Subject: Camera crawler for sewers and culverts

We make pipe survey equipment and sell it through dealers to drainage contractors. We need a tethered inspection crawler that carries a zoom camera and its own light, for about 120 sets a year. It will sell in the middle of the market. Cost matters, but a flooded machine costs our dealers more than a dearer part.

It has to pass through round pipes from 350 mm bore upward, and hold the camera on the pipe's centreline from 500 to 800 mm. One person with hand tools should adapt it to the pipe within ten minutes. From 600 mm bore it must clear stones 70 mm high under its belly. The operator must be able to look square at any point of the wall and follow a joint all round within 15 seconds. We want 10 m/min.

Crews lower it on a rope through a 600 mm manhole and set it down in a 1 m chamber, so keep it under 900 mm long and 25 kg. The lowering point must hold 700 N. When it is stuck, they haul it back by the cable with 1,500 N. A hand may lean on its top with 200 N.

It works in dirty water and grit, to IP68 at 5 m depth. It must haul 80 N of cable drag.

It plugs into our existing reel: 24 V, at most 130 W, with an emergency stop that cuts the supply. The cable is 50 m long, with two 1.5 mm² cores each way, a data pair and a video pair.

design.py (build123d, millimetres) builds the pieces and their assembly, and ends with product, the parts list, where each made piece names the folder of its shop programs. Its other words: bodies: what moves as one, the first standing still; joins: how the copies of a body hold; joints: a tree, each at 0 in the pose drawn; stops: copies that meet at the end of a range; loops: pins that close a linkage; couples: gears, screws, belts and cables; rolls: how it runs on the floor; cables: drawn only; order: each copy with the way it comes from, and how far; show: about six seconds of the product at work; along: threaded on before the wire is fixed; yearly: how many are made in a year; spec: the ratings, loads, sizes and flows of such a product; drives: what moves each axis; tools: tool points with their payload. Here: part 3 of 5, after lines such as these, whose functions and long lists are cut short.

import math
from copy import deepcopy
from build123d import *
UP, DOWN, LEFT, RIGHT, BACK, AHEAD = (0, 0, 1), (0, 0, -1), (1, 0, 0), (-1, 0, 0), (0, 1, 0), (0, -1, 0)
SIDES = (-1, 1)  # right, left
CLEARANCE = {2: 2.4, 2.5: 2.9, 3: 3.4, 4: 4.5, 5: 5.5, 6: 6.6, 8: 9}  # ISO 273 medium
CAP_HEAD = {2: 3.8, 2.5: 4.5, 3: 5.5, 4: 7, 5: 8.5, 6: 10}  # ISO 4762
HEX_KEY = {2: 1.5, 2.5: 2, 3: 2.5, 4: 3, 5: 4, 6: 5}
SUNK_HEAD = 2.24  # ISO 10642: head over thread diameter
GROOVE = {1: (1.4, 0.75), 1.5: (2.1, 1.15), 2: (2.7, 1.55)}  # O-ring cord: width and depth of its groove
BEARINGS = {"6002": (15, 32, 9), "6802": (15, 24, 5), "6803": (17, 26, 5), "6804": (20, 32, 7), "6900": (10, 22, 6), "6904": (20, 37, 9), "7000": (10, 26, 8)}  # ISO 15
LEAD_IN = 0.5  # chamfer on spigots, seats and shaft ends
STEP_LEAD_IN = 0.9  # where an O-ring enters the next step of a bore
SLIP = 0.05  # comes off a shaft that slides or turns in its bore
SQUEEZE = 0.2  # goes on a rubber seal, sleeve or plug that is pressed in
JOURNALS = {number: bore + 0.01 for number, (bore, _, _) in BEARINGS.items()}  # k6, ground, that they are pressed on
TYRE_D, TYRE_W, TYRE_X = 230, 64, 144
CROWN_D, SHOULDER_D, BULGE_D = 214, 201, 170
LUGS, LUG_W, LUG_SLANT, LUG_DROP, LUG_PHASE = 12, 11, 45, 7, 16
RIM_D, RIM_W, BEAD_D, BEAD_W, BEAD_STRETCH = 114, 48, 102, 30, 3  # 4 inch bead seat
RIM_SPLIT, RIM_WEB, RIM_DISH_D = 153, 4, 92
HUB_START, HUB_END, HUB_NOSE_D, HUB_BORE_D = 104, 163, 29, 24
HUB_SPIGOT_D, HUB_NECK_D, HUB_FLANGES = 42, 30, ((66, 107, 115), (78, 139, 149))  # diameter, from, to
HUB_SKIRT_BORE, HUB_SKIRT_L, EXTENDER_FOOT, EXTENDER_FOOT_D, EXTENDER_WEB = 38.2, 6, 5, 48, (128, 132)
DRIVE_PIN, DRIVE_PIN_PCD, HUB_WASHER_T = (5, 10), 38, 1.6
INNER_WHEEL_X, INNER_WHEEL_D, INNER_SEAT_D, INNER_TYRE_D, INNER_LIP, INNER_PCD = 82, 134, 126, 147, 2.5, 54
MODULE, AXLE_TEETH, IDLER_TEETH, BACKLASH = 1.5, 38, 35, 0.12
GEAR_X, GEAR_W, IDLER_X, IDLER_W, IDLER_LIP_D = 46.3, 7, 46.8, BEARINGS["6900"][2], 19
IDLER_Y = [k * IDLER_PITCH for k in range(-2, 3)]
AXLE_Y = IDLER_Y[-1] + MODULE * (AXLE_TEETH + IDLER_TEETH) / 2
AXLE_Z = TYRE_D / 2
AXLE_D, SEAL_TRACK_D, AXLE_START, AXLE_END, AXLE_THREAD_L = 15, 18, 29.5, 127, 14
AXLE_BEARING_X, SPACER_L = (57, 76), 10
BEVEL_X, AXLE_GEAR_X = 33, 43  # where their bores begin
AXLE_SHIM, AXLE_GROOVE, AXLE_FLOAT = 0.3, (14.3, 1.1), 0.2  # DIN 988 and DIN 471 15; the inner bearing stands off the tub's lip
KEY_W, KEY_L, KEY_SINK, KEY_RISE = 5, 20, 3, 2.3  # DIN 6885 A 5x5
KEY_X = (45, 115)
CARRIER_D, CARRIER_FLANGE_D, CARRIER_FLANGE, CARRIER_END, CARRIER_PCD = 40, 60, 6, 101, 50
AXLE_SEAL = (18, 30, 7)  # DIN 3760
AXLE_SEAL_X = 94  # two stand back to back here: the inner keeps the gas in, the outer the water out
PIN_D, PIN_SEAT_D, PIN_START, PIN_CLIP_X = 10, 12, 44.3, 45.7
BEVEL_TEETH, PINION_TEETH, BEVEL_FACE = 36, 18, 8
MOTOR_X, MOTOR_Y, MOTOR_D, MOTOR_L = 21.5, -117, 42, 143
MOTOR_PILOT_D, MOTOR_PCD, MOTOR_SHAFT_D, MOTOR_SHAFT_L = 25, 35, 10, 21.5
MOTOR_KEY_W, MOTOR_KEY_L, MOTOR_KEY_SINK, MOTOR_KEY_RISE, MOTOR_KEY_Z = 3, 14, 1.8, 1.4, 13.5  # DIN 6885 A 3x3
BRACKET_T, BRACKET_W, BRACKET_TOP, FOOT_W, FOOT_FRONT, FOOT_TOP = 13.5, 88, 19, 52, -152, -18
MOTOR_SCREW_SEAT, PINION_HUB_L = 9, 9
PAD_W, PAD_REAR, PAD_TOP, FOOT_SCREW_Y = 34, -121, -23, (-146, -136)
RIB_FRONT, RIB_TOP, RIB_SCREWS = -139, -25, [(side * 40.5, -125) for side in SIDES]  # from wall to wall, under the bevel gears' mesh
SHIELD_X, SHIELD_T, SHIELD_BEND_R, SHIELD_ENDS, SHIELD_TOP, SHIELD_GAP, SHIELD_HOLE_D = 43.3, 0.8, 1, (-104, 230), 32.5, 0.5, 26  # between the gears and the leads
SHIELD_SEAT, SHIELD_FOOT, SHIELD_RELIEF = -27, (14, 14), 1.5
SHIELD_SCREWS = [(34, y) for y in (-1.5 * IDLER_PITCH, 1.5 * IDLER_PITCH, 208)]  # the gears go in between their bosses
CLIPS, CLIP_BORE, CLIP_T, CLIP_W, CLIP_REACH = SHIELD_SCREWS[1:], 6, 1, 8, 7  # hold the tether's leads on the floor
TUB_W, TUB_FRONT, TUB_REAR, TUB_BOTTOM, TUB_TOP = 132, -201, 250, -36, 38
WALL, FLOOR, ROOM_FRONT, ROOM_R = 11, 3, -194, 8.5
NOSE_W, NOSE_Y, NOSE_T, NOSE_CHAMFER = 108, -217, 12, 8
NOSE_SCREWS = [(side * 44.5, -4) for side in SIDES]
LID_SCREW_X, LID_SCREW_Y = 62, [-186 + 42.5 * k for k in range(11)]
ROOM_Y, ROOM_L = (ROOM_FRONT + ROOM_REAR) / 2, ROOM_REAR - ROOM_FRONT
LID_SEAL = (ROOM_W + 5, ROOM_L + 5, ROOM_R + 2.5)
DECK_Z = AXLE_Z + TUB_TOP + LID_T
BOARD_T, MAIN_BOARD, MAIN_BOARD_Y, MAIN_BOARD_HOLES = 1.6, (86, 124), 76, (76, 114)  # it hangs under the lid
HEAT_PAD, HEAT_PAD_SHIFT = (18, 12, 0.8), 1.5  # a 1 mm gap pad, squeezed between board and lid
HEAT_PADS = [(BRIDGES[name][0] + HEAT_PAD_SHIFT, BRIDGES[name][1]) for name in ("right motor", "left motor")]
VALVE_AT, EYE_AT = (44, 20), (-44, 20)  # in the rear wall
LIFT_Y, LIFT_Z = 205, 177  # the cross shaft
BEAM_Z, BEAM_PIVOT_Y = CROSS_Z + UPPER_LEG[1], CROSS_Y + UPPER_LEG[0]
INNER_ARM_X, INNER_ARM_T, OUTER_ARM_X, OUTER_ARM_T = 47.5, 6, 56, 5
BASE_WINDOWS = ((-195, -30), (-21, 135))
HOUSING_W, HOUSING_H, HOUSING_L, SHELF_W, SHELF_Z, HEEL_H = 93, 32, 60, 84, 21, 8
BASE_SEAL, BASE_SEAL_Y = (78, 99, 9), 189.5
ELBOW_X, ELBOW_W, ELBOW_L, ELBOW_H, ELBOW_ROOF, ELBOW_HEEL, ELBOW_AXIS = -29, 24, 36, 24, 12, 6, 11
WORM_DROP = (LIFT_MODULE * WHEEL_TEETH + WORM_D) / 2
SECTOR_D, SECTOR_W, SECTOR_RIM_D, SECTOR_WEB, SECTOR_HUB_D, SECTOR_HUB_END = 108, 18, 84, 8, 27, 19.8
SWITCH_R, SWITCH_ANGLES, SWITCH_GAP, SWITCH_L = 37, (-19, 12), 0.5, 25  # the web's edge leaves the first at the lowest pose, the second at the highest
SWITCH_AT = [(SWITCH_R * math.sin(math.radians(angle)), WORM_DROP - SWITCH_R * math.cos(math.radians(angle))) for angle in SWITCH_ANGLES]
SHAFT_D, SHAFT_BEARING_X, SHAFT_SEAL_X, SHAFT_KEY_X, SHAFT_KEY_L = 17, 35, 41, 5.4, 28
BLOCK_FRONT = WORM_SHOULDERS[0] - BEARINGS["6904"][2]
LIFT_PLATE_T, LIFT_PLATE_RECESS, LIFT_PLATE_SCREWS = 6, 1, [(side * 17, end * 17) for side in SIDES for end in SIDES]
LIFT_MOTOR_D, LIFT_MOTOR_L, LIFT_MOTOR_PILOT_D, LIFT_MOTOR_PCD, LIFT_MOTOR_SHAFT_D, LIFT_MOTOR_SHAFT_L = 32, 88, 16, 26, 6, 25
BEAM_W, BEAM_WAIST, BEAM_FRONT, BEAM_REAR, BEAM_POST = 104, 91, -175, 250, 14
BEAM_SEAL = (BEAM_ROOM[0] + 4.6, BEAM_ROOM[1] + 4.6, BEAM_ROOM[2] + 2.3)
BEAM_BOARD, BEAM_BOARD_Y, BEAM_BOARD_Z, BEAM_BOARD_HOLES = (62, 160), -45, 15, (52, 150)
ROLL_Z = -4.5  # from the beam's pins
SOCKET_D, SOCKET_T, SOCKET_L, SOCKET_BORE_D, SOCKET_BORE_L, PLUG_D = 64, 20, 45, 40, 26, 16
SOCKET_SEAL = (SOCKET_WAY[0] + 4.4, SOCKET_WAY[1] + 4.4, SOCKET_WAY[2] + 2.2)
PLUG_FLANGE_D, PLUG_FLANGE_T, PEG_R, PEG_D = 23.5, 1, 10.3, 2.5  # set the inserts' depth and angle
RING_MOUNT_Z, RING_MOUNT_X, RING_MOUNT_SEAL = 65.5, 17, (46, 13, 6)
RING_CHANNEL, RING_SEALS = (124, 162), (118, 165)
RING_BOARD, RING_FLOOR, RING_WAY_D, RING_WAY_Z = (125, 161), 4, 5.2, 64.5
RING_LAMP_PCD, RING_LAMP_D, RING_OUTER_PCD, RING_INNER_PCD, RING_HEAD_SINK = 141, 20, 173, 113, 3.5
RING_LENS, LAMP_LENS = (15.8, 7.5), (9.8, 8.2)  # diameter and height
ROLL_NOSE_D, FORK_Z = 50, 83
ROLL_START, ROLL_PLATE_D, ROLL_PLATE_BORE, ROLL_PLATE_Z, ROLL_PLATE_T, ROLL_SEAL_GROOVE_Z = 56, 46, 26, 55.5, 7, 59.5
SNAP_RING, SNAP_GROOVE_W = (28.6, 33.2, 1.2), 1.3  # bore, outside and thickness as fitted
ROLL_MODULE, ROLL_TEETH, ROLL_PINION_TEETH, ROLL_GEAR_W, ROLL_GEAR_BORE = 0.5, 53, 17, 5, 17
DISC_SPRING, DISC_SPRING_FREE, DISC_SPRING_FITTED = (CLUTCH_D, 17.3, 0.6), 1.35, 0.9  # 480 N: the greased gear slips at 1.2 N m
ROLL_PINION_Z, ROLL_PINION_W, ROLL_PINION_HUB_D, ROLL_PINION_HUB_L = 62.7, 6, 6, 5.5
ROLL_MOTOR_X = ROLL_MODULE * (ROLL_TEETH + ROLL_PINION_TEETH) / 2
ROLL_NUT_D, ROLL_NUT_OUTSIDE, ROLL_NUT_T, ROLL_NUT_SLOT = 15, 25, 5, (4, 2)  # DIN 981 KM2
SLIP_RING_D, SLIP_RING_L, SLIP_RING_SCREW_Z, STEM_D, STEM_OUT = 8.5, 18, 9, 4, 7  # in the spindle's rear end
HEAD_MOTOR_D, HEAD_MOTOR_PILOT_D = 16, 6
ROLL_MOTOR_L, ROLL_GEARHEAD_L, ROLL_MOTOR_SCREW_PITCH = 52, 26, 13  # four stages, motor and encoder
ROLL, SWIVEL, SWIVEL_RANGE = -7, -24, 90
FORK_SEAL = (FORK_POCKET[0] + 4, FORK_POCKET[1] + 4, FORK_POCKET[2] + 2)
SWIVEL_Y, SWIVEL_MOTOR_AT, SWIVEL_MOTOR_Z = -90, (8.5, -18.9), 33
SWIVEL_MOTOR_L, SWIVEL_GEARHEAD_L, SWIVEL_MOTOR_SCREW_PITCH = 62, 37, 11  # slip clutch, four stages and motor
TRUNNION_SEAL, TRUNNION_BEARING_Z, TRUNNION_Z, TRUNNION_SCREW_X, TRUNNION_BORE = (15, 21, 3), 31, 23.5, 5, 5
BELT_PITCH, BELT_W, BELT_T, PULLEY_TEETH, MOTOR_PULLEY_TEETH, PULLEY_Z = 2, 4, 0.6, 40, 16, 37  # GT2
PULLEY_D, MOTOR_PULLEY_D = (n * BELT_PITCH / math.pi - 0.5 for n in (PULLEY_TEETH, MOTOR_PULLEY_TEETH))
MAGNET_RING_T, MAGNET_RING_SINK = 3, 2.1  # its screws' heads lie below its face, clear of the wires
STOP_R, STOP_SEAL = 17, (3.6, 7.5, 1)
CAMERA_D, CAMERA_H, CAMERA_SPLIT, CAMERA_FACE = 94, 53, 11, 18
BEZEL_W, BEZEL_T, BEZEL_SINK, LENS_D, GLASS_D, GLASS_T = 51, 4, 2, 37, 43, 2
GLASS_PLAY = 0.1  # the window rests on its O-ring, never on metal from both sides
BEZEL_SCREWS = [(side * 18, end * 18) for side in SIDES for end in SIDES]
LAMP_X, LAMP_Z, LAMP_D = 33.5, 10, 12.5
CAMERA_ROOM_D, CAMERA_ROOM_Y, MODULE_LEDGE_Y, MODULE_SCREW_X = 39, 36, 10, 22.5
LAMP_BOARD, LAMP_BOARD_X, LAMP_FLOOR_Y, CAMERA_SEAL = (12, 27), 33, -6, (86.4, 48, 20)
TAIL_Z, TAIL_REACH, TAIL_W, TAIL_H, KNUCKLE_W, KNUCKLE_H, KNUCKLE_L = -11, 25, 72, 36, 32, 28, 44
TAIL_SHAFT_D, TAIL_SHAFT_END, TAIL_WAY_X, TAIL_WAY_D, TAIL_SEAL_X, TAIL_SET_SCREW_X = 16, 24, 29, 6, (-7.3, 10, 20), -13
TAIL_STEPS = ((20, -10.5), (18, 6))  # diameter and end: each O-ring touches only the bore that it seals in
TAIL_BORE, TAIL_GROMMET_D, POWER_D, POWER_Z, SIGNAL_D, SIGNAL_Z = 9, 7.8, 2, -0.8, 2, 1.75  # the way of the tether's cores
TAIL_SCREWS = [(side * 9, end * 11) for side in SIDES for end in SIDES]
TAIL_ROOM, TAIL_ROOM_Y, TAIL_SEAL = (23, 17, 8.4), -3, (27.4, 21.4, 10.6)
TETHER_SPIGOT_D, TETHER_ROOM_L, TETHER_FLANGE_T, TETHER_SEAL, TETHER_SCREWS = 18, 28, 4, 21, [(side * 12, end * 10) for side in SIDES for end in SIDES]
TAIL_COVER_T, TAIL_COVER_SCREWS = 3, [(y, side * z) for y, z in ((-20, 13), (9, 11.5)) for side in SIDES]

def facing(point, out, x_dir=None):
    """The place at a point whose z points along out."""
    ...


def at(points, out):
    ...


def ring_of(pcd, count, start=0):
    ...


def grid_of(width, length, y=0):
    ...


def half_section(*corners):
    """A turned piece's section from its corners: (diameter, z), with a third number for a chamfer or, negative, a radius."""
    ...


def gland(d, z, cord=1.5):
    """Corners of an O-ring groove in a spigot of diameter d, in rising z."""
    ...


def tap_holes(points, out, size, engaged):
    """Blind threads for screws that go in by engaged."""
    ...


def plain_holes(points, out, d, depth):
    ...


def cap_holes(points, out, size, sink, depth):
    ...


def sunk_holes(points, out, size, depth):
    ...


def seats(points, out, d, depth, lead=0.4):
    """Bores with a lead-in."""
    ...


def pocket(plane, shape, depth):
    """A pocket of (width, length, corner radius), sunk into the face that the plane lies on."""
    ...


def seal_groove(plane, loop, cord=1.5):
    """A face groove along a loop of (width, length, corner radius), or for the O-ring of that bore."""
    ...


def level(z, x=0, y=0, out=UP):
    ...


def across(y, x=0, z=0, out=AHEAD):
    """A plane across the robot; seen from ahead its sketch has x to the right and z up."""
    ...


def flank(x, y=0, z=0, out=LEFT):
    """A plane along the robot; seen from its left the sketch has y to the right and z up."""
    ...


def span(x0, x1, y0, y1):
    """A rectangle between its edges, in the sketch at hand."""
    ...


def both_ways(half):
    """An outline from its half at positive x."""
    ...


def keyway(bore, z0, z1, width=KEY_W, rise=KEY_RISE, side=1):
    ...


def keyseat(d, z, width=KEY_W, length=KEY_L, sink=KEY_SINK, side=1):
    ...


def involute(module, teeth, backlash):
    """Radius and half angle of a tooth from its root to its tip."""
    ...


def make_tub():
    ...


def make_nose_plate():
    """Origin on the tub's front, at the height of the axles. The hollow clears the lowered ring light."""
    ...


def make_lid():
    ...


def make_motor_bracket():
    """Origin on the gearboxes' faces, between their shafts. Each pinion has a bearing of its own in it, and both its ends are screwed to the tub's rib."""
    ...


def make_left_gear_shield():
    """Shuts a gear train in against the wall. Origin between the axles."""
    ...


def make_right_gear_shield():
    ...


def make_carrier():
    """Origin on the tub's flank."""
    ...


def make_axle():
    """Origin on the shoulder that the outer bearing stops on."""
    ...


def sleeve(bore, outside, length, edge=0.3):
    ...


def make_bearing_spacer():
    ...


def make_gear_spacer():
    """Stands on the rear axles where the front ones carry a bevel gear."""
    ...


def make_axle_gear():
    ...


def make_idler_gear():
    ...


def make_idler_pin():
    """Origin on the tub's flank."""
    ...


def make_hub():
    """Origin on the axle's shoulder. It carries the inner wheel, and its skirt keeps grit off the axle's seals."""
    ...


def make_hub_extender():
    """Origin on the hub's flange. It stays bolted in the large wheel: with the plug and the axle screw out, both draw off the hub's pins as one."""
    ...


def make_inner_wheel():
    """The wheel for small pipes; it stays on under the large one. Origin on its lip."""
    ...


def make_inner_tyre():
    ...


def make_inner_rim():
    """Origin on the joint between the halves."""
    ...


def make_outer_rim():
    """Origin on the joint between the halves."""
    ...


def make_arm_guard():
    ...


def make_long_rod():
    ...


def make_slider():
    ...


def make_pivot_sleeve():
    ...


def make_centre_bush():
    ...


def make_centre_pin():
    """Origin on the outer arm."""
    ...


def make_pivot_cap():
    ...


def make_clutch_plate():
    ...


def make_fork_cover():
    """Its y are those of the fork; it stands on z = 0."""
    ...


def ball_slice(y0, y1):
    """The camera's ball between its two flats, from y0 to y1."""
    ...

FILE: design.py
def make_camera_housing():
    front, flat = -CAMERA_SPLIT, CAMERA_H / 2
    with BuildPart() as housing:
        ball_slice(front, CAMERA_D)
        plain_holes([(0, front, 0)], AHEAD, CAMERA_ROOM_D, CAMERA_ROOM_Y - front)
        pocket(across(front), (2 * MODULE_SCREW_X + 7, 22, 4.2), MODULE_LEDGE_Y - front)
        for side in SIDES:
            pocket(across(front, side * (LAMP_BOARD_X - 2)), (LAMP_BOARD[0] + 5, LAMP_BOARD[1] + 1, 3.5), LAMP_FLOOR_Y - front)
        seal_groove(across(front), CAMERA_SEAL)
        plain_holes([(x, front, z) for x, z in BEZEL_SCREWS], AHEAD, 5.6, GROOVE[1][1])  # an O-ring round each screw
        tap_holes([(x, front, z) for x, z in BEZEL_SCREWS], AHEAD, 3, 7)
        tap_holes([(side * MODULE_SCREW_X, MODULE_LEDGE_Y, 0) for side in SIDES], AHEAD, 2, 4)
        for side in SIDES:
            out = (0, 0, side)
            seats([(0, 0, side * flat)], out, BEARINGS["6802"][0], flat - TRUNNION_Z)
            plain_holes([(end * TRUNNION_SCREW_X, 0, side * TRUNNION_Z) for end in SIDES], out, 2, 7)  # M2
        plain_holes([(0, 0, -TRUNNION_Z)], DOWN, TRUNNION_BORE, 7)
        with BuildSketch(level(-flat)):  # the stop screw's tip runs in this arc
            with BuildLine():
                path = CenterArc((0, 0), STOP_R, -SWIVEL_RANGE + 88, 2 * SWIVEL_RANGE + 4)
            SlotArc(path, 3.4)
        extrude(amount=2.5, mode=Mode.SUBTRACT)
    return housing.part


def make_camera_front():
    face, seat = -CAMERA_FACE, BEZEL_SINK - CAMERA_FACE
    lamps = [(side * LAMP_X, face, end * LAMP_Z) for side in SIDES for end in SIDES]
    with BuildPart() as front:
        ball_slice(face, -CAMERA_SPLIT)
        pocket(across(face), (BEZEL_W + 0.2, CAMERA_D, 1), BEZEL_SINK)
        plain_holes([(0, face, 0)], AHEAD, LENS_D, CAMERA_FACE)
        seal_groove(across(seat - GLASS_PLAY), LENS_D + 2)
        plain_holes(lamps, AHEAD, LAMP_D, GLASS_T)
        plain_holes(lamps, AHEAD, LAMP_D - 2.5, CAMERA_FACE)
        plain_holes([(x, face, z) for x, z in BEZEL_SCREWS], AHEAD, CLEARANCE[3], CAMERA_FACE)
    return front.part


def make_bezel():
    with BuildPart() as bezel:
        with BuildSketch():
            RectangleRounded(BEZEL_W, CAMERA_H, 1)
        extrude(amount=BEZEL_T)
        seats([(0, 0, BEZEL_T)], UP, LENS_D, BEZEL_T)
        plain_holes([(0, 0, 0)], DOWN, GLASS_D + 0.2, GLASS_T + GLASS_PLAY)
        sunk_holes([(x, y, BEZEL_T) for x, y in BEZEL_SCREWS], UP, 3, BEZEL_T)
    return bezel.part


def make_trunnion():
    d, _, width = BEARINGS["6802"]
    neck, top = TRUNNION_BEARING_Z + width - TRUNNION_Z, PULLEY_Z - TRUNNION_Z
    with BuildPart() as trunnion:
        revolve(half_section((TRUNNION_BORE, 0, 0.3), (d - 0.03, 0, 0.3), *gland(d - 0.03, 1.5, 1), (d - 0.03, neck), (17.5, neck), (17.5, top), (TRUNNION_BORE, top, 0.3)), Axis.Z)
        plain_holes([(side * TRUNNION_SCREW_X, 0, top) for side in SIDES], UP, 2.2, top)
    return trunnion.part


def toothed(d, teeth, z0, z1):
    """A GT2 pulley's rim."""
    with BuildSketch(level(z0)) as rim:
        Circle(d / 2)
        with PolarLocations(d / 2 - 0.1, teeth):
            Circle(0.6, mode=Mode.SUBTRACT)
    extrude(rim.sketch, z1 - z0)


def make_swivel_pulley():
    with BuildPart() as pulley:
        toothed(PULLEY_D, PULLEY_TEETH, -0.5, 5)
        plain_holes([(0, 0, -0.5)], DOWN, 17.6, 0.5)
        cap_holes([(side * TRUNNION_SCREW_X, 0, 5) for side in SIDES], UP, 2, 2.5, 5)
    return pulley.part


# ================================================================ tail
def tail_outline(plane):
    with BuildSketch(plane) as outline:
        Circle(TAIL_H / 2)
        span(-TAIL_REACH, 0, -TAIL_H / 2, TAIL_H / 2)
    return outline.sketch


def make_tail_seat():
    half, floor = TAIL_W / 2, -KNUCKLE_H / 2
    with BuildPart() as seat:
        extrude(tail_outline(flank(-half)), TAIL_W)
        with BuildSketch(level(-TAIL_H / 2)):
            span(-KNUCKLE_W / 2 - 0.2, KNUCKLE_W / 2 + 0.2, floor, TAIL_H)
        extrude(amount=TAIL_H, mode=Mode.SUBTRACT)
        seats([(-half, 0, 0)], RIGHT, TAIL_STEPS[0][0], half)
        seats([(KNUCKLE_W / 2 + 0.2, 0, 0)], RIGHT, TAIL_SHAFT_D, half, STEP_LEAD_IN)
        pocket(flank(half, TAIL_ROOM_Y), TAIL_ROOM, half - TAIL_SHAFT_END)
        seal_groove(flank(half, TAIL_ROOM_Y), TAIL_SEAL)
        tap_holes([(half, y, z) for y, z in TAIL_COVER_SCREWS], LEFT, 2.5, 5)
        cap_holes([(x, floor, z) for x, z in TAIL_SCREWS], BACK, 4, 4.5, TAIL_REACH + floor)
        plain_holes([(TAIL_WAY_X, -TAIL_REACH, 0)], AHEAD, TAIL_WAY_D, TAIL_REACH - 12)
        seal_groove(across(-TAIL_REACH, TAIL_WAY_X), 8)
    return seat.part


def make_tail_cover():
    with BuildPart() as cover:
        extrude(tail_outline(Plane.XY), TAIL_COVER_T)
        plain_holes([(x, y, TAIL_COVER_T) for x, y in TAIL_COVER_SCREWS], UP, CLEARANCE[2.5], TAIL_COVER_T)
    return cover.part


def make_tail_knuckle():
    """Its square heel stops it level, its back stops it upright."""
    r = KNUCKLE_H / 2
    with BuildPart() as knuckle:
        with BuildSketch(flank(-KNUCKLE_W / 2)):
            span(-r, KNUCKLE_L, -r, r)
            fillet(vertices().group_by(Axis.X)[0].sort_by(Axis.Y)[-1], r - 0.1)
        extrude(amount=KNUCKLE_W)
        (large, first), (middle, second) = TAIL_STEPS
        seats([(-KNUCKLE_W / 2, 0, 0)], RIGHT, large, first + KNUCKLE_W / 2)
        seats([(first, 0, 0)], RIGHT, middle, second - first, STEP_LEAD_IN)
        seats([(second, 0, 0)], RIGHT, TAIL_SHAFT_D, KNUCKLE_W, STEP_LEAD_IN)
        seats([(0, KNUCKLE_L, 0)], BACK, TETHER_SPIGOT_D, TETHER_ROOM_L)
        seal_groove(across(KNUCKLE_L, out=BACK), TETHER_SEAL)
        tap_holes([(x, KNUCKLE_L, z) for x, z in TETHER_SCREWS], BACK, 3, 8)
        plain_holes([(0, KNUCKLE_L, 0)], BACK, TAIL_BORE, KNUCKLE_L)
        plain_holes([(TAIL_SET_SCREW_X, 0, -r)], DOWN, 3, r)  # M3
    return knuckle.part


def make_tail_shaft():
    """Hollow: the tether's cores stay dry as the tail swings. z runs to the left, x backward."""
    d, start = TAIL_SHAFT_D - SLIP, -TAIL_W / 2
    (large, first), (middle, second) = [(bore - SLIP, x - 0.2) for bore, x in TAIL_STEPS]
    with BuildPart() as shaft:
        revolve(half_section((0, start), (large, start, LEAD_IN), (large, first, 0.3), (middle, first), *gland(middle, TAIL_SEAL_X[0]), (middle, second, 0.3), (d, second), *gland(d, TAIL_SEAL_X[1]), *gland(d, TAIL_SEAL_X[2]),
                             (d, TAIL_SHAFT_END, LEAD_IN), (TAIL_BORE, TAIL_SHAFT_END, LEAD_IN), (TAIL_BORE, -TAIL_BORE / 2), (0, -TAIL_BORE / 2)), Axis.Z)
        plain_holes([(middle / 2, 0, 0)], LEFT, TAIL_BORE, middle / 2)
        plain_holes([(0, -TAIL_STEPS[0][0] / 2, TAIL_SET_SCREW_X)], AHEAD, 3.1, 2)
    return shaft.part


# ================================================================ circuit boards, all
def screwed_board(size, holes):
    with BuildPart() as board:
        with BuildSketch():
            RectangleRounded(*size, 3)
            with Locations(*grid_of(*holes)):
                Circle(1.6, mode=Mode.SUBTRACT)
        extrude(amount=BOARD_T)
    return board.part


def make_main_board():
    return screwed_board(MAIN_BOARD, MAIN_BOARD_HOLES)


def make_head_board():
    return screwed_board(BEAM_BOARD, BEAM_BOARD_HOLES)


def make_ring_board():
    with BuildPart() as board:
        with BuildSketch():
            Circle(RING_BOARD[1] / 2)
            Circle(RING_BOARD[0] / 2, mode=Mode.SUBTRACT)
            with Locations((0, RING_WAY_Z - 1)):  # the wires come through this notch
                Circle(3, mode=Mode.SUBTRACT)
            with Locations(*[(side * RING_MOUNT_X, RING_MOUNT_Z - 5) for side in SIDES]):  # and the ring's two screws come out through these
                SlotCenterToCenter(10, 9.6, rotation=90, mode=Mode.SUBTRACT)
        extrude(amount=BOARD_T)
    return board.part


def make_lamp_board():
    with BuildPart() as board:
        with BuildSketch():
            RectangleRounded(*LAMP_BOARD, 3)
        extrude(amount=BOARD_T)
    return board.part


# ================================================================ bought parts
ON_FLOOR = (Align.CENTER, Align.CENTER, Align.MIN)


def turned(*corners):
    with BuildPart() as piece:
        revolve(half_section(*corners), Axis.Z)
    return piece.part


def hexagon(across_flats, z0, z1, mode=Mode.ADD):
    with BuildSketch(level(z0)) as section:
        RegularPolygon(across_flats / 2, 6, major_radius=False)
    extrude(section.sketch, z1 - z0, mode=mode)

def make_screw(name):
    """A screw by its standard and size, such as "ISO4762 M4x12"."""
    standard, size = name.split(" M")
    d, length = map(float, size.split("x"))
    shank, key = [(0, -length), (d, -length, 0.11 * d)], HEX_KEY.get(d, 0)
    with BuildPart() as screw:
        if standard == "ISO4762":
            revolve(half_section(*shank, (d, 0), (CAP_HEAD[d], 0), (CAP_HEAD[d], d, 0.08 * d), (0, d)), Axis.Z)
            hexagon(key, 0.45 * d, d, Mode.SUBTRACT)
        elif standard == "ISO7380":
            revolve(half_section(*shank, (d, 0), (1.9 * d, 0), (1.9 * d, 0.1 * d), (1.4 * d, 0.44 * d, -0.3 * d), (0.8 * d, 0.55 * d), (0, 0.55 * d)), Axis.Z)
            hexagon(0.62 * d, 0.2 * d, d, Mode.SUBTRACT)
        elif standard == "ISO10642":
            revolve(half_section(*shank, (d, (1 - SUNK_HEAD) * d / 2), (SUNK_HEAD * d, 0), (0, 0)), Axis.Z)
            hexagon(0.64 * d, -0.44 * d, 0, Mode.SUBTRACT)
        elif standard == "ISO4017":
            hexagon(13, 0, 5.3)
            revolve(half_section((0, 0), (15.2, 0), (15.2, 5.3, 1), (0, 5.3)), Axis.Z, mode=Mode.INTERSECT)
            revolve(half_section(*shank, (d, 0), (0, 0)), Axis.Z)
        else:
            revolve(half_section(*shank, (d, 0), (0, 0)), Axis.Z)
            hexagon(d / 2, -d / 2, 0, Mode.SUBTRACT)
    return screw.part


def make_bearing(number):
    """Its inner and its outer ring."""
    bore, outside, width = BEARINGS[number]
    split_d = bore + 0.32 * (outside - bore)
    return (turned((bore, 0, 0.3), (split_d, 0), (split_d, width), (bore, width, 0.3)),
            turned((split_d + 0.5, 0), (outside, 0, 0.3), (outside, width, 0.3), (split_d + 0.5, width)))


def make_lip_seal(bore, outside, width):
    """The lip looks toward +z."""
    case, skin = outside - (outside - bore) / 3, outside + SQUEEZE
    return turned((bore + 0.6, 0), (skin, 0, 0.3), (skin, width), (case, width), (case, 0.4 * width), (bore + 2, 0.4 * width), (bore + 2, 0.9 * width), (bore + 0.6, 0.9 * width), (bore - 0.4, 0.7 * width))


def make_twin_seal(bore, outside, width):
    """A lip looks each way: one keeps the water out, the other the gas in."""
    case = outside - (outside - bore) / 3
    half = [(bore - 0.4, 0.2 * width), (bore + 0.6, 0), (bore + 2, 0), (bore + 2, 0.35 * width), (case, 0.35 * width), (case, 0), (outside + SQUEEZE, 0, 0.3)]
    return turned((bore + 0.6, width / 2), *half, *[(d, width - z, *edge) for d, z, *edge in reversed(half)])


def make_grommet(bore, hole, length, flange=True):
    """A rubber sleeve that lines a hole from its mouth at z = 0 down."""
    mouth = [(hole + SQUEEZE, 0), (hole + 3, 0), (hole + 3, 1), (bore, 1, 0.3)] if flange else [(hole + SQUEEZE, 0), (bore, 0, 0.3)]
    return turned((bore, -length, 0.2), (hole + SQUEEZE, -length, 0.3), *mouth)


def make_tail_grommet():
    """It grips the tether's cores, and keeps a leak in the tail out of the body."""
    free = 1.12 * TAIL_GROMMET_D
    with BuildPart() as grommet:
        revolve(half_section((0, -WALL), (free, -WALL, 0.8), (free, 0), (TAIL_GROMMET_D + 3, 0), (TAIL_GROMMET_D + 3, 1), (0, 1)), Axis.Z)
        with BuildSketch():
            with Locations((0, POWER_Z)):
                SlotCenterToCenter(POWER_D, POWER_D + 0.1, rotation=45)
            with Locations((0, SIGNAL_Z)):
                Circle(SIGNAL_D / 2 + 0.05)
        extrude(amount=WALL, both=True, mode=Mode.SUBTRACT)
    return grommet.part


def make_o_ring(bore, cord=1.5):
    with BuildPart() as ring:
        Torus((bore + cord) / 2, cord / 2)
    return ring.part


def make_seal_loop(loop, cord=1.5):
    """An O-ring as it lies in a groove that isn't round."""
    with BuildSketch() as path:
        RectangleRounded(*loop)
    with BuildPart() as ring:
        with BuildSketch(Plane(path.wire() @ 0, z_dir=path.wire() % 0)):
            Circle(cord / 2)
        sweep(path=path.wire())
    return ring.part


def loop_name(loop, cord=1.5):
    width, length, r = loop
    return f"O-ring {(2 * (width + length) - (8 - 2 * math.pi) * r) / math.pi - cord:.0f} x {cord} NBR 70"


def make_e_clip(groove, outside, thick):
    with BuildPart() as clip:
        with BuildSketch():
            Circle(outside / 2)
            Circle(groove / 2, mode=Mode.SUBTRACT)
            Polygon((0, -0.42 * groove), (0.3 * groove, -0.42 * groove), (outside, -0.75 * groove), (outside, 0.75 * groove), (0.3 * groove, 0.42 * groove), (0, 0.42 * groove), align=None, mode=Mode.SUBTRACT)
        extrude(amount=thick)
    return clip.part


def make_circlip(groove, thick):
    r = groove / 2
    with BuildPart() as clip:
        with BuildSketch():
            with Locations((-0.4, 0)):
                Circle(r + 1.8)
            with Locations(*[(r + 1.4, side * 2.2) for side in SIDES]):
                Circle(1.9)
                Circle(0.85, mode=Mode.SUBTRACT)
            Circle(r, mode=Mode.SUBTRACT)
            with Locations((r, 0)):
                Rectangle(groove, 1, mode=Mode.SUBTRACT)
        extrude(amount=thick)
    return clip.part


def make_key(width, length):
    """Along z, standing on x = 0."""
    with BuildPart() as key:
        with BuildSketch(flank(0)):
            SlotOverall(length, width, rotation=90)
        extrude(amount=width)
    return key.part


def make_dowel(d, length):
    return turned((0, 0), (d, 0, 0.3), (d, length, 0.3), (0, length))


def make_disc(d, thick):
    return turned((0, 0), (d, 0, 0.2), (d, thick, 0.2), (0, thick))


def make_lens(d, height):
    """A collimator that stands over its LED."""
    return turned((5.2, 0), (6.2, 0), (d, height - 0.8), (d, height), (0, height), (0, 2.8), (5.2, 2.8))


def make_insert(length):
    """A connector's insert; its flange lies under z = 0."""
    with BuildPart() as insert:
        revolve(half_section((0, -PLUG_FLANGE_T), (PLUG_FLANGE_D, -PLUG_FLANGE_T), (PLUG_FLANGE_D, 0), (PLUG_D - 0.1, 0), (PLUG_D - 0.1, length, 0.3), (0, length)), Axis.Z)
        with Locations((PEG_R, 0)):
            Cylinder((PEG_D - SLIP) / 2, 2, align=ON_FLOOR)
    return insert.part


def make_tyre():
    """Foam-filled, with twelve chevron lugs a side."""
    half, tread = TYRE_W / 2, TYRE_W / 2 - 3
    bead, lip = (BEAD_D - BEAD_STRETCH) / 2, (RIM_D - BEAD_STRETCH) / 2
    with BuildSketch(Plane.XZ) as carcass:
        with BuildLine():
            for side in SIDES:
                Polyline((bead, 0), (bead, side * BEAD_W / 2), (lip, side * (RIM_W / 2 - 1.5)), (lip, side * (RIM_W / 2 - 0.1)), (RIM_D / 2, side * RIM_W / 2))
                ThreePointArc((RIM_D / 2, side * RIM_W / 2), (BULGE_D / 2, side * half), (SHOULDER_D / 2, side * (tread + 1)))
            ThreePointArc((SHOULDER_D / 2, -tread - 1), (CROWN_D / 2, 0), (SHOULDER_D / 2, tread + 1))
        make_face()
        fillet(vertices().group_by(Axis.X)[-1], 3)
    with BuildSketch(Plane.XZ) as envelope:
        with BuildLine():
            Polyline((TYRE_D / 2 - LUG_DROP, -tread), (BULGE_D / 2 + 6, -half - 0.5), (BULGE_D / 2 + 6, half + 0.5), (TYRE_D / 2 - LUG_DROP, tread))
            ThreePointArc((TYRE_D / 2 - LUG_DROP, -tread), (TYRE_D / 2, 0), (TYRE_D / 2 - LUG_DROP, tread))
        make_face()
    with BuildPart() as lug:
        with BuildSketch(flank(BULGE_D / 2 + 8, z=half / 2 + 3)):
            Rectangle(TYRE_W - 8, LUG_W + 3, rotation=LUG_SLANT)
        extrude(amount=TYRE_D / 2 - BULGE_D / 2 - 6, taper=4)
        revolve(envelope.sketch.rotate(Axis.Z, -45), Axis.Z, 90, mode=Mode.INTERSECT)
    with BuildPart() as tyre:
        revolve(carcass.sketch, Axis.Z)
        row = [deepcopy(lug.part).rotate(Axis.Z, LUG_PHASE + 360 * k / LUGS) for k in range(LUGS)]
        add([*row, *[each.mirror(Plane.XY).rotate(Axis.Z, -180 / LUGS) for each in row]])
    return tyre.part


def bevel_teeth(teeth, mate, bore, bore_start, hub_d, back):
    """A straight bevel gear with its apex at the origin and its back toward +z."""
    cone, reach = math.atan2(teeth, mate), MODULE * math.hypot(teeth, mate) / 2
    spur = teeth / math.cos(cone)
    tooth = [(cone + math.atan((r - MODULE * spur / 2) / reach), half * spur / teeth) for r, half in involute(MODULE, spur, 0.25)[::2]]
    flanks = [(slope, -half) for slope, half in tooth] + [(slope, half) for slope, half in reversed(tooth)]
    section = lambda z: Wire.make_polygon([(z * math.tan(slope) * math.cos(2 * math.pi * k / teeth + half), z * math.tan(slope) * math.sin(2 * math.pi * k / teeth + half), z) for k in range(teeth) for slope, half in flanks])
    corner = lambda along, out: (2 * (along * math.sin(cone) + out * math.cos(cone)), along * math.cos(cone) - out * math.sin(cone))
    toe, heel = corner(reach - BEVEL_FACE, -2.2), corner(reach, -3.5)
    add(Solid.make_loft([section(4), section(back + 1)], ruled=True))
    revolve(half_section((bore, bore_start), (toe[0] - 1, bore_start), toe, corner(reach - BEVEL_FACE, 3), corner(reach, 3), heel, (hub_d, heel[1]), (hub_d, back, LEAD_IN), (bore, back, 0.3)), Axis.Z, mode=Mode.INTERSECT)


def make_bevel_gear():
    with BuildPart() as gear:
        bevel_teeth(BEVEL_TEETH, PINION_TEETH, AXLE_D, BEVEL_X - MOTOR_X, 30, AXLE_GEAR_X - MOTOR_X)
        keyway(AXLE_D, 0, AXLE_GEAR_X)
    return gear.part


PINION_SHOULDER = MOTOR_Y - BRACKET_T + AXLE_Y  # from the apex


def make_bevel_pinion():
    journal, start, end = JOURNALS["6803"], PINION_SHOULDER - 1, PINION_SHOULDER + PINION_HUB_L
    with BuildPart() as pinion:
        bevel_teeth(PINION_TEETH, BEVEL_TEETH, MOTOR_SHAFT_D, 20.8, 19.8, PINION_SHOULDER)
        revolve(half_section((MOTOR_SHAFT_D, start), (journal, start), (journal, end, LEAD_IN), (MOTOR_SHAFT_D, end, 0.3)), Axis.Z)
        keyway(MOTOR_SHAFT_D, 0, end, MOTOR_KEY_W, MOTOR_KEY_RISE)
    return pinion.part


def gearmotor(d, length, pilot_d, shaft_d, shaft_l, holes, size, keyed=False, gearhead=None):
    """Case and output shaft of a planetary gearmotor; the shaft points along +z, its flat or keyseat toward +x."""
    gearbox, cap = -(gearhead or 0.4 * length), -0.87 * length
    carrier_d, carrier_back, carrier_front = 1.8 * shaft_d, -2 * shaft_d, -1.5 * shaft_d  # the last planet carrier, behind the output bearings
    with BuildPart() as case:
        revolve(half_section((0, -length), (d - 2, -length, 1), (d - 2, cap), (d - 0.4, cap), (d - 0.4, gearbox), (d, gearbox), (d, 0, 0.4), (pilot_d - SLIP, 0), (pilot_d - SLIP, 1.5, 0.2),
                             (shaft_d + 0.1, 1.5), (shaft_d + 0.1, carrier_front + 0.1), (carrier_d + 0.4, carrier_front + 0.1), (carrier_d + 0.4, carrier_back - 0.1), (0, carrier_back - 0.1)), Axis.Z)
        plain_holes([(x, y, 0) for x, y in holes], UP, size, 2.5 * size)
    with BuildPart() as shaft:
        revolve(half_section((0, carrier_back), (carrier_d, carrier_back), (carrier_d, carrier_front), (shaft_d, carrier_front), (shaft_d, shaft_l, 0.3), (0, shaft_l)), Axis.Z)
        if keyed:
            keyseat(shaft_d, MOTOR_KEY_Z, MOTOR_KEY_W, MOTOR_KEY_L, MOTOR_KEY_SINK)
        else:
            with BuildSketch(level(1.6)):
                span(shaft_d / 2 - 0.5, shaft_d, -shaft_d, shaft_d)
            extrude(amount=shaft_l, mode=Mode.SUBTRACT)
    return case.part, shaft.part


WHEEL_MOTOR_HOLES, LIFT_MOTOR_HOLES = ring_of(MOTOR_PCD, 4, 45), ring_of(LIFT_MOTOR_PCD, 4, 45)
ROLL_MOTOR_HOLES, SWIVEL_MOTOR_HOLES = ring_of(ROLL_MOTOR_SCREW_PITCH, 2, 90), ring_of(SWIVEL_MOTOR_SCREW_PITCH, 2, 90)


def make_motor_pulley():
    with BuildPart() as pulley:
        toothed(MOTOR_PULLEY_D, MOTOR_PULLEY_TEETH, 0, BELT_W + 1)
        for z in (-0.6, BELT_W + 1):
            with Locations((0, 0, z)):
                Cylinder(MOTOR_PULLEY_D / 2 + 1.5, 0.6, align=ON_FLOOR)
        with BuildSketch():  # the flat drives it
            Circle((3 - 0.02) / 2)
            split(bisect_by=Plane.XZ.offset(-1), keep=Keep.TOP)
        extrude(amount=2 * BELT_W, both=True, mode=Mode.SUBTRACT)
    return pulley.part


def make_belt():
    """In the fork's x and y."""
    def round_both(more):
        (x, y), small, large = SWIVEL_MOTOR_AT, MOTOR_PULLEY_D / 2 + more, PULLEY_D / 2 + more
        heading, spread = math.atan2(y - SWIVEL_Y, x), math.acos((large - small) / math.hypot(x, y - SWIVEL_Y))
        on = lambda centre, r, angle: (centre[0] + r * math.cos(heading + angle), centre[1] + r * math.sin(heading + angle))
        with BuildLine() as loop:
            ThreePointArc(*[on((0, SWIVEL_Y), large, angle) for angle in (spread, math.pi, -spread)])
            ThreePointArc(*[on((x, y), small, angle) for angle in (-spread, 0, spread)])
            for angle in (spread, -spread):
                Line(on((0, SWIVEL_Y), large, angle), on((x, y), small, angle))
        return loop.wire()
    with BuildPart() as belt:
        extrude(Face(round_both(BELT_T), [round_both(0)]), BELT_W, dir=UP)
    return belt.part


def make_zoom_module():
    front = BEZEL_SINK - CAMERA_FACE + 0.5
    with BuildPart() as module:
        revolve(half_section((0, -CAMERA_ROOM_Y + 2), (36, -CAMERA_ROOM_Y + 2, 2), (36, -MODULE_LEDGE_Y), (27, -MODULE_LEDGE_Y), (27, -front - 5), (LENS_D - 0.6, -front - 5), (LENS_D - 0.6, -front), (31, -front),
                             (28, -front - 1.5), (24, -front - 1.5), (21, -front - 3), (14, -front - 1.5), (0, -front - 0.8)), Axis.Z)
        with BuildSketch(level(-MODULE_LEDGE_Y)):
            RectangleRounded(2 * MODULE_SCREW_X + 6, 14, 4)
        extrude(amount=2)
        plain_holes([(side * MODULE_SCREW_X, 0, 2 - MODULE_LEDGE_Y) for side in SIDES], UP, CLEARANCE[2], 2)
    return module.part


def make_rear_camera():
    return turned((0, -28), (17, -28), (17, -12), (20, -12, 0.8), (20, 0), (30, 0), (30, 9, 1.5), (22, 9), (22, 8), (0, 8))


def make_tether_socket():
    """Flanged: it is wired first, and goes in without turning."""
    spigot = TETHER_SPIGOT_D - 0.1
    with BuildPart() as socket:
        revolve(half_section((0, -12), (spigot, -12, 0.8), (spigot, 0), (24, 0), (24, 24, 1), (18, 24), (18, 12), (0, 12)), Axis.Z)
        with BuildSketch():
            RectangleRounded(KNUCKLE_W, KNUCKLE_H, 2)
        extrude(amount=TETHER_FLANGE_T)
        plain_holes([(x, y, TETHER_FLANGE_T) for x, y in TETHER_SCREWS], UP, CLEARANCE[3], TETHER_FLANGE_T)
    return socket.part


def make_lift_socket():
    return turned((0, -8), (12, -8, 0.6), (12, 0), (18, 0), (18, 3, 0.6), (13, 3), (13, 1), (9, 1), (9, 5, 0.6), (0, 5))


def make_elbow_socket():
    """Its thread points to -z, its cable leaves along +x."""
    with BuildPart() as socket:
        revolve(half_section((0, -11), (12, -11, 0.6), (12, 0), (17, 0), (17, 3), (14, 3), (14, 17, 2), (0, 17)), Axis.Z)
        with BuildSketch(flank(0, z=10)):
            Circle(5.5)
        extrude(amount=22)
    return socket.part


def make_nut(d, across_flats, thick):
    with BuildPart() as nut:
        hexagon(across_flats, 0, thick)
        Hole(d / 2)
    return nut.part


def make_spindle_nut():
    width, depth = ROLL_NUT_SLOT
    with BuildPart() as nut:
        add(sleeve(ROLL_NUT_D, ROLL_NUT_OUTSIDE, ROLL_NUT_T))
        with PolarLocations(ROLL_NUT_OUTSIDE / 2, 4):
            Box(2 * depth, width, 2 * ROLL_NUT_T, mode=Mode.SUBTRACT)
    return nut.part


def make_disc_spring():
    """As fitted: its bore's edge stands on z = 0."""
    (outside, bore, thick), high = DISC_SPRING, DISC_SPRING_FITTED
    return turned((bore, 0), (bore + 0.8, 0), (outside, high - thick), (outside, high), (outside - 0.8, high), (bore, thick))


def make_snap_ring():
    with BuildPart() as ring:
        add(sleeve(*SNAP_RING, 0.1))
        with Locations((-SNAP_RING[1] / 2, 0)):
            Box(10, 4, 10, mode=Mode.SUBTRACT)
    return ring.part


def make_slip_ring():
    """Its case, which turns with the spindle; the stem stands out of z = 0."""
    return turned((STEM_D + 0.1, 0), (SLIP_RING_D, 0, 0.2), (SLIP_RING_D, SLIP_RING_L, 0.2), (0, SLIP_RING_L), (0, STEM_OUT + 0.1), (STEM_D + 0.1, STEM_OUT + 0.1))


def make_cable_clip():
    """Origin under its screw; the loop lies toward -x."""
    r = CLIP_BORE / 2 + CLIP_T
    with BuildPart() as clip:
        with BuildSketch(across(0)):
            span(-CLIP_REACH, CLIP_W / 2, 0, 2 * CLIP_T)
            with Locations((-CLIP_REACH, r)):
                Circle(r)
                Circle(CLIP_BORE / 2, mode=Mode.SUBTRACT)
        extrude(amount=CLIP_W / 2, both=True)
        plain_holes([(0, 0, 2 * CLIP_T)], UP, CLEARANCE[3], 2 * CLIP_T)
    return clip.part


def make_fill_valve():
    with BuildPart() as valve:
        revolve(half_section((0, -8), (8, -8, 0.6), (8, 0), (8.5, 0), (8.5, 8, 0.8), (0, 8)), Axis.Z)
        hexagon(11, 0, 3)
    return valve.part


def make_lowering_eye():
    with BuildPart() as eye:
        revolve(half_section((0, -12), (8, -12, 0.6), (8, 0), (20, 0), (20, 1), (16, 7), (0, 7)), Axis.Z)  # with its 1 mm seal
        with Locations(facing((0, 0, 19), LEFT)):
            Torus(14, 4)
    return eye.part


def make_block(width, length, height):
    with BuildPart() as block:
        Box(width, length, height, align=ON_FLOOR)
    return block.part


def make_magnet_ring():
    with BuildPart() as ring:
        add(sleeve(TRUNNION_BORE, 20, MAGNET_RING_T, 0.2))
        with at([(side * TRUNNION_SCREW_X, 0, MAGNET_RING_T) for side in SIDES], UP):
            CounterBoreHole(1.1, 2, MAGNET_RING_SINK, MAGNET_RING_T)
    return ring.part


# ================================================================ where things stand
BODY = Pos(0, 0, AXLE_Z)
DECK = Pos(0, 0, DECK_Z)
MAIN = BODY * Pos(0, MAIN_BOARD_Y, TUB_TOP) * Rot(0, 180, 0)
STATIONS = [(side, end * AXLE_Y) for side in SIDES for end in SIDES]  # right front, right rear, left front, left rear
CARRIERS = [facing((0, y, AXLE_Z), (side, 0, 0), BACK) for side, y in STATIONS]
AXLES = [place * Rot(0, 0, 90 * (y > 0)) for place, (side, y) in zip(CARRIERS, STATIONS)]
IDLERS = [facing((0, y, AXLE_Z), (side, 0, 0), BACK) for side in SIDES for y in IDLER_Y]
MOTORS = [facing((side * MOTOR_X, MOTOR_Y, AXLE_Z), AHEAD, UP) for side in SIDES]
PINIONS = [facing((side * MOTOR_X, -AXLE_Y, AXLE_Z), BACK, UP) for side in SIDES]
SHAFT = facing((0, LIFT_Y, LIFT_Z), LEFT, DOWN)
BLOCK = Pos(0, LIFT_Y, LIFT_Z - WORM_DROP)
WORM = BLOCK * facing((0, 0, 0), BACK, UP)
LIFT_MOTOR = BLOCK * facing((0, BLOCK_FRONT - LIFT_PLATE_T, 0), BACK, UP)
SWITCHES = [BLOCK * facing((-SECTOR_WEB / 2 - SWITCH_GAP, y, z), RIGHT, BACK) for y, z in SWITCH_AT]
ELBOW = DECK * Pos(ELBOW_X, BASE_WINDOWS[1][1], SHELF_Z)
BEAM = Pos(0, 0, BEAM_Z)
SOCKET = BEAM * Pos(0, BEAM_FRONT, ROLL_Z)
RING = SOCKET * facing((0, -SOCKET_L, 0), AHEAD, LEFT)
NECK = SOCKET * facing((0, -SOCKET_L, 0), AHEAD, UP)
ROLL_MOTOR = NECK * Pos(ROLL_MOTOR_X, 0, ROLL_PLATE_Z)
ROLL_SHAFT = ROLL_MOTOR * Rot(0, 0, ROLL * ROLL_TEETH / ROLL_PINION_TEETH)  # in mesh
ROLL_PINION = ROLL_SHAFT * Pos(0, 0, ROLL_PINION_Z - ROLL_PLATE_Z)
FORK = SOCKET * Pos(0, -SOCKET_L - FORK_Z, 0) * Rot(0, ROLL, 0)
SPINDLE = FORK * facing((0, FORK_Z, 0), AHEAD, UP)  # with the neck's z
ARMS = [FORK, FORK * Rot(0, 180, 0)]  # upper, lower
SWIVEL_MOTOR = FORK * Pos(*SWIVEL_MOTOR_AT, SWIVEL_MOTOR_Z) * Rot(0, 0, 90)
CAMERA = FORK * Pos(0, SWIVEL_Y, 0) * Rot(0, 0, SWIVEL)
TRUNNIONS = [CAMERA, CAMERA * Rot(0, 180, 0)]
LENS = CAMERA * facing((0, 0, 0), AHEAD, LEFT)
TAIL = BODY * Pos(0, TUB_REAR + TAIL_REACH, TAIL_Z)
TAIL_SHAFT = TAIL * facing((0, 0, 0), LEFT, BACK)


def outward(x, y, z):
    """The same place on both sides, right first."""
    return [facing((side * x, y, z), (side, 0, 0), BACK) for side in SIDES]


def up(z):
    return Pos(0, 0, z)


def bedded(plane, cord=1.5):
    """Where an O-ring lies in the groove of that face."""
    return plane.location * up(-GROOVE[cord][1] / 2)


# All screws are stainless A2-70 and go in with medium threadlocker, as do the nuts; the axle screws, which come out on site, have a nylon locking patch instead.
# O-rings and lips get silicone grease, the gears EP grease.
SCREWS = {
    "Nose screw": "ISO4762 M5x16", "Lid screw": "ISO7380 M4x16", "Foot screw": "ISO4762 M5x12", "Motor screw": "ISO4762 M4x16", "Rib screw": "ISO4762 M4x50",
    "Carrier screw": "ISO4762 M4x12", "Axle screw": "ISO4762 M6x16", "Inner wheel screw": "ISO7380 M5x10", "Wheel bolt": "ISO4017 M8x20", "Board screw": "ISO4762 M3x6",
    "Base screw": "ISO4762 M4x14", "Guard screw": "ISO4762 M3x12", "Socket block screw": "ISO4762 M3x16", "Worm block screw": "ISO4762 M4x20", "Lift plate screw": "ISO4762 M4x12",
    "Lift motor screw": "ISO10642 M3x10", "Worm set screw": "ISO4026 M4x8", "Cap screw": "ISO10642 M6x12", "Pivot screw": "ISO10642 M5x12", "Cross piece screw": "ISO10642 M4x14",
    "Cover screw": "ISO4762 M3x8", "Head socket screw": "ISO4762 M4x16", "Lock screw": "ISO4026 M5x14", "Ring mount screw": "ISO10642 M4x12", "Ring outer screw": "ISO4762 M3x12",
    "Ring inner screw": "ISO4762 M2.5x12", "Neck screw": "ISO10642 M2.5x8", "Roll plate screw": "ISO4762 M2.5x12", "Swivel motor screw": "ISO10642 M2x6", "Spindle screw": "ISO10642 M3x10",
    "Fork cover screw": "ISO4762 M2.5x6", "Trunnion screw": "ISO4762 M2x20", "Module screw": "ISO4762 M2x6", "Bezel screw": "ISO10642 M3x16", "Tail screw": "ISO4762 M4x12",
    "Tail cover screw": "ISO4762 M2.5x8", "Tail set screw": "ISO4026 M3x6", "Deck screw": "ISO4762 M4x10", "Sector set screw": "ISO4026 M3x5", "Swivel plate screw": "ISO4762 M2.5x8",
    "Stop screw": "ISO4762 M3x12", "Corner screw": "ISO4762 M3x6", "Shield screw": "ISO4762 M3x6", "Clip screw": "ISO4762 M3x8", "Tether screw": "ISO4762 M3x12",
    "Roll motor screw": "ISO10642 M2x10", "Plug plate screw": "ISO10642 M2x6", "Slip ring screw": "ISO4026 M3x3", "Rail screw": "ISO4762 M3x5",
}
O_RINGS = {"Carrier O-ring": (37.5, 1.5), "Idler pin O-ring": (9.5, 1.5), "Socket block O-ring": (10, 1.5), "Ring inner O-ring": (RING_SEALS[0], 1.5), "Ring outer O-ring": (RING_SEALS[1], 1.5),
           "Head O-ring": (37.5, 1.5), "Neck O-ring": (49.5, 1.5), "Spindle O-ring": (20, 1.5), "Trunnion O-ring": (13.5, 1), "Screw O-ring": (3, 1), "Window O-ring": (LENS_D + 2, 1.5),
           "Knuckle O-ring": (15.5, 1.5), "Tail shaft O-ring": (13.5, 1.5), "Tail seat O-ring": (8, 1.5), "Tether O-ring": (TETHER_SEAL, 1.5)}
SEAL_LOOPS = {"Lid seal": (LID_SEAL, 2), "Base seal": (BASE_SEAL, 2), "Beam seal": (BEAM_SEAL, 2), "Socket seal": (SOCKET_SEAL, 1.5), "Ring mount seal": (RING_MOUNT_SEAL, 1.5),
              "Fork seal": (FORK_SEAL, 1.5), "Camera seal": (CAMERA_SEAL, 1.5), "Tail cover seal": (TAIL_SEAL, 1.5)}

if __name__ == "__main__":
    screw = {name: make_screw(size) for name, size in SCREWS.items()}
    seal = {name: make_o_ring(*size) for name, size in O_RINGS.items()} | {name: make_seal_loop(*size) for name, size in SEAL_LOOPS.items()}
    inner, outer = ({number: make_bearing(number)[ring] for number in BEARINGS} for ring in (0, 1))
    wheel_motor, wheel_motor_shaft = gearmotor(MOTOR_D, MOTOR_L, MOTOR_PILOT_D, MOTOR_SHAFT_D, MOTOR_SHAFT_L, WHEEL_MOTOR_HOLES, 4, keyed=True)
    lift_motor, lift_motor_shaft = gearmotor(LIFT_MOTOR_D, LIFT_MOTOR_L, LIFT_MOTOR_PILOT_D, LIFT_MOTOR_SHAFT_D, LIFT_MOTOR_SHAFT_L, LIFT_MOTOR_HOLES, 3)
    roll_motor, roll_motor_shaft = gearmotor(HEAD_MOTOR_D, ROLL_MOTOR_L, HEAD_MOTOR_PILOT_D, 3, 12, ROLL_MOTOR_HOLES, 2, gearhead=ROLL_GEARHEAD_L)
    swivel_motor, swivel_motor_shaft = gearmotor(HEAD_MOTOR_D, SWIVEL_MOTOR_L, HEAD_MOTOR_PILOT_D, 3, 9.5, SWIVEL_MOTOR_HOLES, 2, gearhead=SWIVEL_GEARHEAD_L)
    carrier, axle, bearing_spacer, gear_spacer, axle_gear = make_carrier(), make_axle(), make_bearing_spacer(), make_gear_spacer(), make_axle_gear()
    idler_gear, idler_pin, idler_clip, extender, axle_shim = make_idler_gear(), make_idler_pin(), make_e_clip(8, 16, 1), make_hub_extender(), sleeve(AXLE_D, 21, AXLE_SHIM, 0.05)
    bevel_gear, bevel_pinion, key, axle_clip, axle_seal = make_bevel_gear(), make_bevel_pinion(), make_key(KEY_W, KEY_L), make_circlip(AXLE_GROOVE[0], 1), make_lip_seal(*AXLE_SEAL)
    hub, inner_wheel, inner_tyre, inner_rim, outer_rim, tyre = make_hub(), make_inner_wheel(), make_inner_tyre(), make_inner_rim(), make_outer_rim(), make_tyre()
    hub_washer, hub_plug, valve = sleeve(6.4, 18, HUB_WASHER_T, 0.1), make_disc(HUB_BORE_D + 2 * SQUEEZE, 6), make_fill_valve()
    drive_pin, heat_pad, cable_clip, clutch_plate = make_dowel(*DRIVE_PIN), make_block(*HEAT_PAD), make_cable_clip(), make_clutch_plate()
    guard, shaft_seal, block_dowel, limit_switch = make_arm_guard(), make_twin_seal(*BEARINGS["6802"]), make_dowel(4, 14), make_dowel(5, SWITCH_L)
    motor_key, sector_key, switch_nut = make_key(MOTOR_KEY_W, MOTOR_KEY_L), make_key(KEY_W, SHAFT_KEY_L), make_nut(5, 8, 2.5)
    ring_lens, lamp_lens = make_lens(*RING_LENS), make_lens(*LAMP_LENS)
    long_rod, slider, pivot_sleeve, centre_bush, centre_pin, pivot_cap = make_long_rod(), make_slider(), make_pivot_sleeve(), make_centre_bush(), make_centre_pin(), make_pivot_cap()
    ring_window, lamp_window, lamp_board = make_disc(RING_LAMP_D - 0.2, GLASS_T), make_disc(LAMP_D - 0.2, GLASS_T), make_lamp_board()
    fork_cover, trunnion, trunnion_seal = make_fork_cover(), make_trunnion(), make_twin_seal(*TRUNNION_SEAL)
    inner_face, outer_face = INNER_ARM_X + INNER_ARM_T, OUTER_ARM_X + OUTER_ARM_T

    assembly = Compound(children=[
        BODY * make_tub(),  # Tub-1
        BODY * Pos(0, NOSE_Y, 0) * make_nose_plate(),  # Nose plate-1
        *[BODY * facing((x, NOSE_Y - NOSE_T + 5.5, z), AHEAD) * screw["Nose screw"] for x, z in NOSE_SCREWS],  # Nose screw
        BODY * bedded(level(TUB_TOP, y=ROOM_Y), 2) * seal["Lid seal"],  # Lid seal-1
        BODY * up(TUB_TOP) * make_lid(),  # Lid-1
        *[DECK * Pos(side * LID_SCREW_X, y, 0) * screw["Lid screw"] for side in SIDES for y in LID_SCREW_Y],  # Lid screw
        MAIN * make_main_board(),  # Main board-1
        *[MAIN * Pos(x, y, -HEAT_PAD[2]) * heat_pad for x, y in HEAT_PADS],  # Heat pad
        *[MAIN * Pos(x, y, BOARD_T) * screw["Board screw"] for x, y in grid_of(*MAIN_BOARD_HOLES)],  # Board screw
        BODY * facing((VALVE_AT[0], TUB_REAR, VALVE_AT[1]), BACK) * valve,  # Fill valve-1
        BODY * facing((EYE_AT[0], TUB_REAR, EYE_AT[1]), BACK, LEFT) * make_lowering_eye(),  # Lowering eye-1

        BODY * Pos(0, MOTOR_Y, 0) * make_motor_bracket(),  # Motor bracket-1
        *[BODY * Pos(0, y, FOOT_TOP) * screw["Foot screw"] for y in FOOT_SCREW_Y],  # Foot screw
        *[BODY * Pos(x, y, BRACKET_TOP) * screw["Rib screw"] for x, y in RIB_SCREWS],  # Rib screw
        *[place * wheel_motor for place in MOTORS],  # Wheel motor
        *[place * wheel_motor_shaft for place in MOTORS],  # Wheel motor shaft
        *[place * Pos(x, y, MOTOR_SCREW_SEAT) * screw["Motor screw"] for place in MOTORS for x, y in WHEEL_MOTOR_HOLES],  # Motor screw

        *[place * Pos(MOTOR_SHAFT_D / 2 - MOTOR_KEY_SINK, 0, MOTOR_KEY_Z) * motor_key for place in MOTORS],  # Motor key
        *[place * bevel_pinion for place in PINIONS],  # Bevel pinion
        *[place * up(PINION_SHOULDER) * outer["6803"] for place in PINIONS],  # Pinion bearing
        *[place * up(PINION_SHOULDER) * inner["6803"] for place in PINIONS],  # Pinion bearing race
        *[place * up(MOTOR_X) * bevel_gear for place in AXLES[::2]],  # Bevel gear
        *[place * up(BEVEL_X) * gear_spacer for place in AXLES[1::2]],  # Gear spacer
        *[place * up(TUB_W / 2) * carrier for place in CARRIERS],  # Carrier
        *[place * up((TUB_W / 2 + AXLE_BEARING_X[0]) / 2) * seal["Carrier O-ring"] for place in CARRIERS],  # Carrier O-ring
        *[place * Pos(x, y, TUB_W / 2 + CARRIER_FLANGE) * screw["Carrier screw"] for place in CARRIERS for x, y in ring_of(CARRIER_PCD, 4, 45)],  # Carrier screw
        *[place * up(x) * outer["6002"] for place in CARRIERS for x in AXLE_BEARING_X],  # Axle bearing
        *[place * up(x) * inner["6002"] for place in AXLES for x in AXLE_BEARING_X],  # Axle bearing race
        *[place * facing((0, 0, AXLE_SEAL_X), out) * axle_seal for place in CARRIERS for out in (DOWN, UP)],  # Axle seal
        *[place * up(AXLE_BEARING_X[1] + BEARINGS["6002"][2]) * axle for place in AXLES],  # Axle
        *[place * up(AXLE_BEARING_X[1] - SPACER_L) * bearing_spacer for place in AXLES],  # Bearing spacer
        *[place * Pos(AXLE_D / 2 - KEY_SINK, 0, x) * key for place in AXLES for x in KEY_X],  # Key
        *[place * up(GEAR_X) * axle_gear for place in AXLES],  # Axle gear
        *[place * up(BEVEL_X - AXLE_SHIM) * axle_shim for place in AXLES],  # Axle shim
        *[place * up(BEVEL_X - AXLE_SHIM - AXLE_GROOVE[1]) * axle_clip for place in AXLES],  # Axle clip
        *[place * up(TUB_W / 2) * idler_pin for place in IDLERS],  # Idler pin
        *[place * up(TUB_W / 2 - 3) * seal["Idler pin O-ring"] for place in IDLERS],  # Idler pin O-ring
        *[place * up(IDLER_X) * idler_gear for place in IDLERS],  # Idler gear
        *[place * up(IDLER_X) * outer["6900"] for place in IDLERS],  # Idler bearing
        *[place * up(IDLER_X) * inner["6900"] for place in IDLERS],  # Idler bearing race
        *[facing((side * PIN_CLIP_X, y, AXLE_Z), (side, 0, 0), DOWN) * idler_clip for side in SIDES for y in IDLER_Y],  # Idler clip
        BODY * make_right_gear_shield(),  # Right gear shield-1
        BODY * make_left_gear_shield(),  # Left gear shield-1
        *[BODY * Pos(x, y, SHIELD_SEAT + SHIELD_T) * screw["Shield screw"] for x, y in both_ways(SHIELD_SCREWS) if (x, y) not in CLIPS],  # Shield screw
        *[BODY * Pos(x, y, SHIELD_SEAT + SHIELD_T) * cable_clip for x, y in CLIPS],  # Cable clip
        *[BODY * Pos(x, y, SHIELD_SEAT + SHIELD_T + 2 * CLIP_T) * screw["Clip screw"] for x, y in CLIPS],  # Clip screw

        *[place * up(HUB_START) * hub for place in AXLES],  # Hub
        *[place * Pos(x, y, HUB_FLANGES[0][2] + EXTENDER_FOOT - DRIVE_PIN[1]) * drive_pin for place in AXLES for x, y in ring_of(DRIVE_PIN_PCD, 2, 45)],  # Drive pin
        *[place * up(HUB_FLANGES[0][2]) * extender for place in AXLES],  # Hub extender
        *[place * up(EXTENDER_WEB[1]) * hub_washer for place in AXLES],  # Hub washer
        *[place * up(EXTENDER_WEB[1] + HUB_WASHER_T) * screw["Axle screw"] for place in AXLES],  # Axle screw
        *[place * up(HUB_END - 6.6) * hub_plug for place in AXLES],  # Hub plug
        *[place * up(INNER_WHEEL_X) * inner_wheel for place in AXLES],  # Inner wheel
        *[place * up(INNER_WHEEL_X + INNER_LIP) * inner_tyre for place in AXLES],  # Inner tyre
        *[place * facing((x, y, HUB_START), DOWN) * screw["Inner wheel screw"] for place in AXLES for x, y in ring_of(INNER_PCD, 4)],  # Inner wheel screw
        *[place * up(RIM_SPLIT) * inner_rim for place in AXLES],  # Inner rim
        *[place * up(RIM_SPLIT) * outer_rim for place in AXLES],  # Outer rim
        *[place * up(TYRE_X) * Rot(0, 0, -180 / LUGS * (side > 0)) * tyre for place, (side, y) in zip(AXLES, STATIONS)],  # Tyre
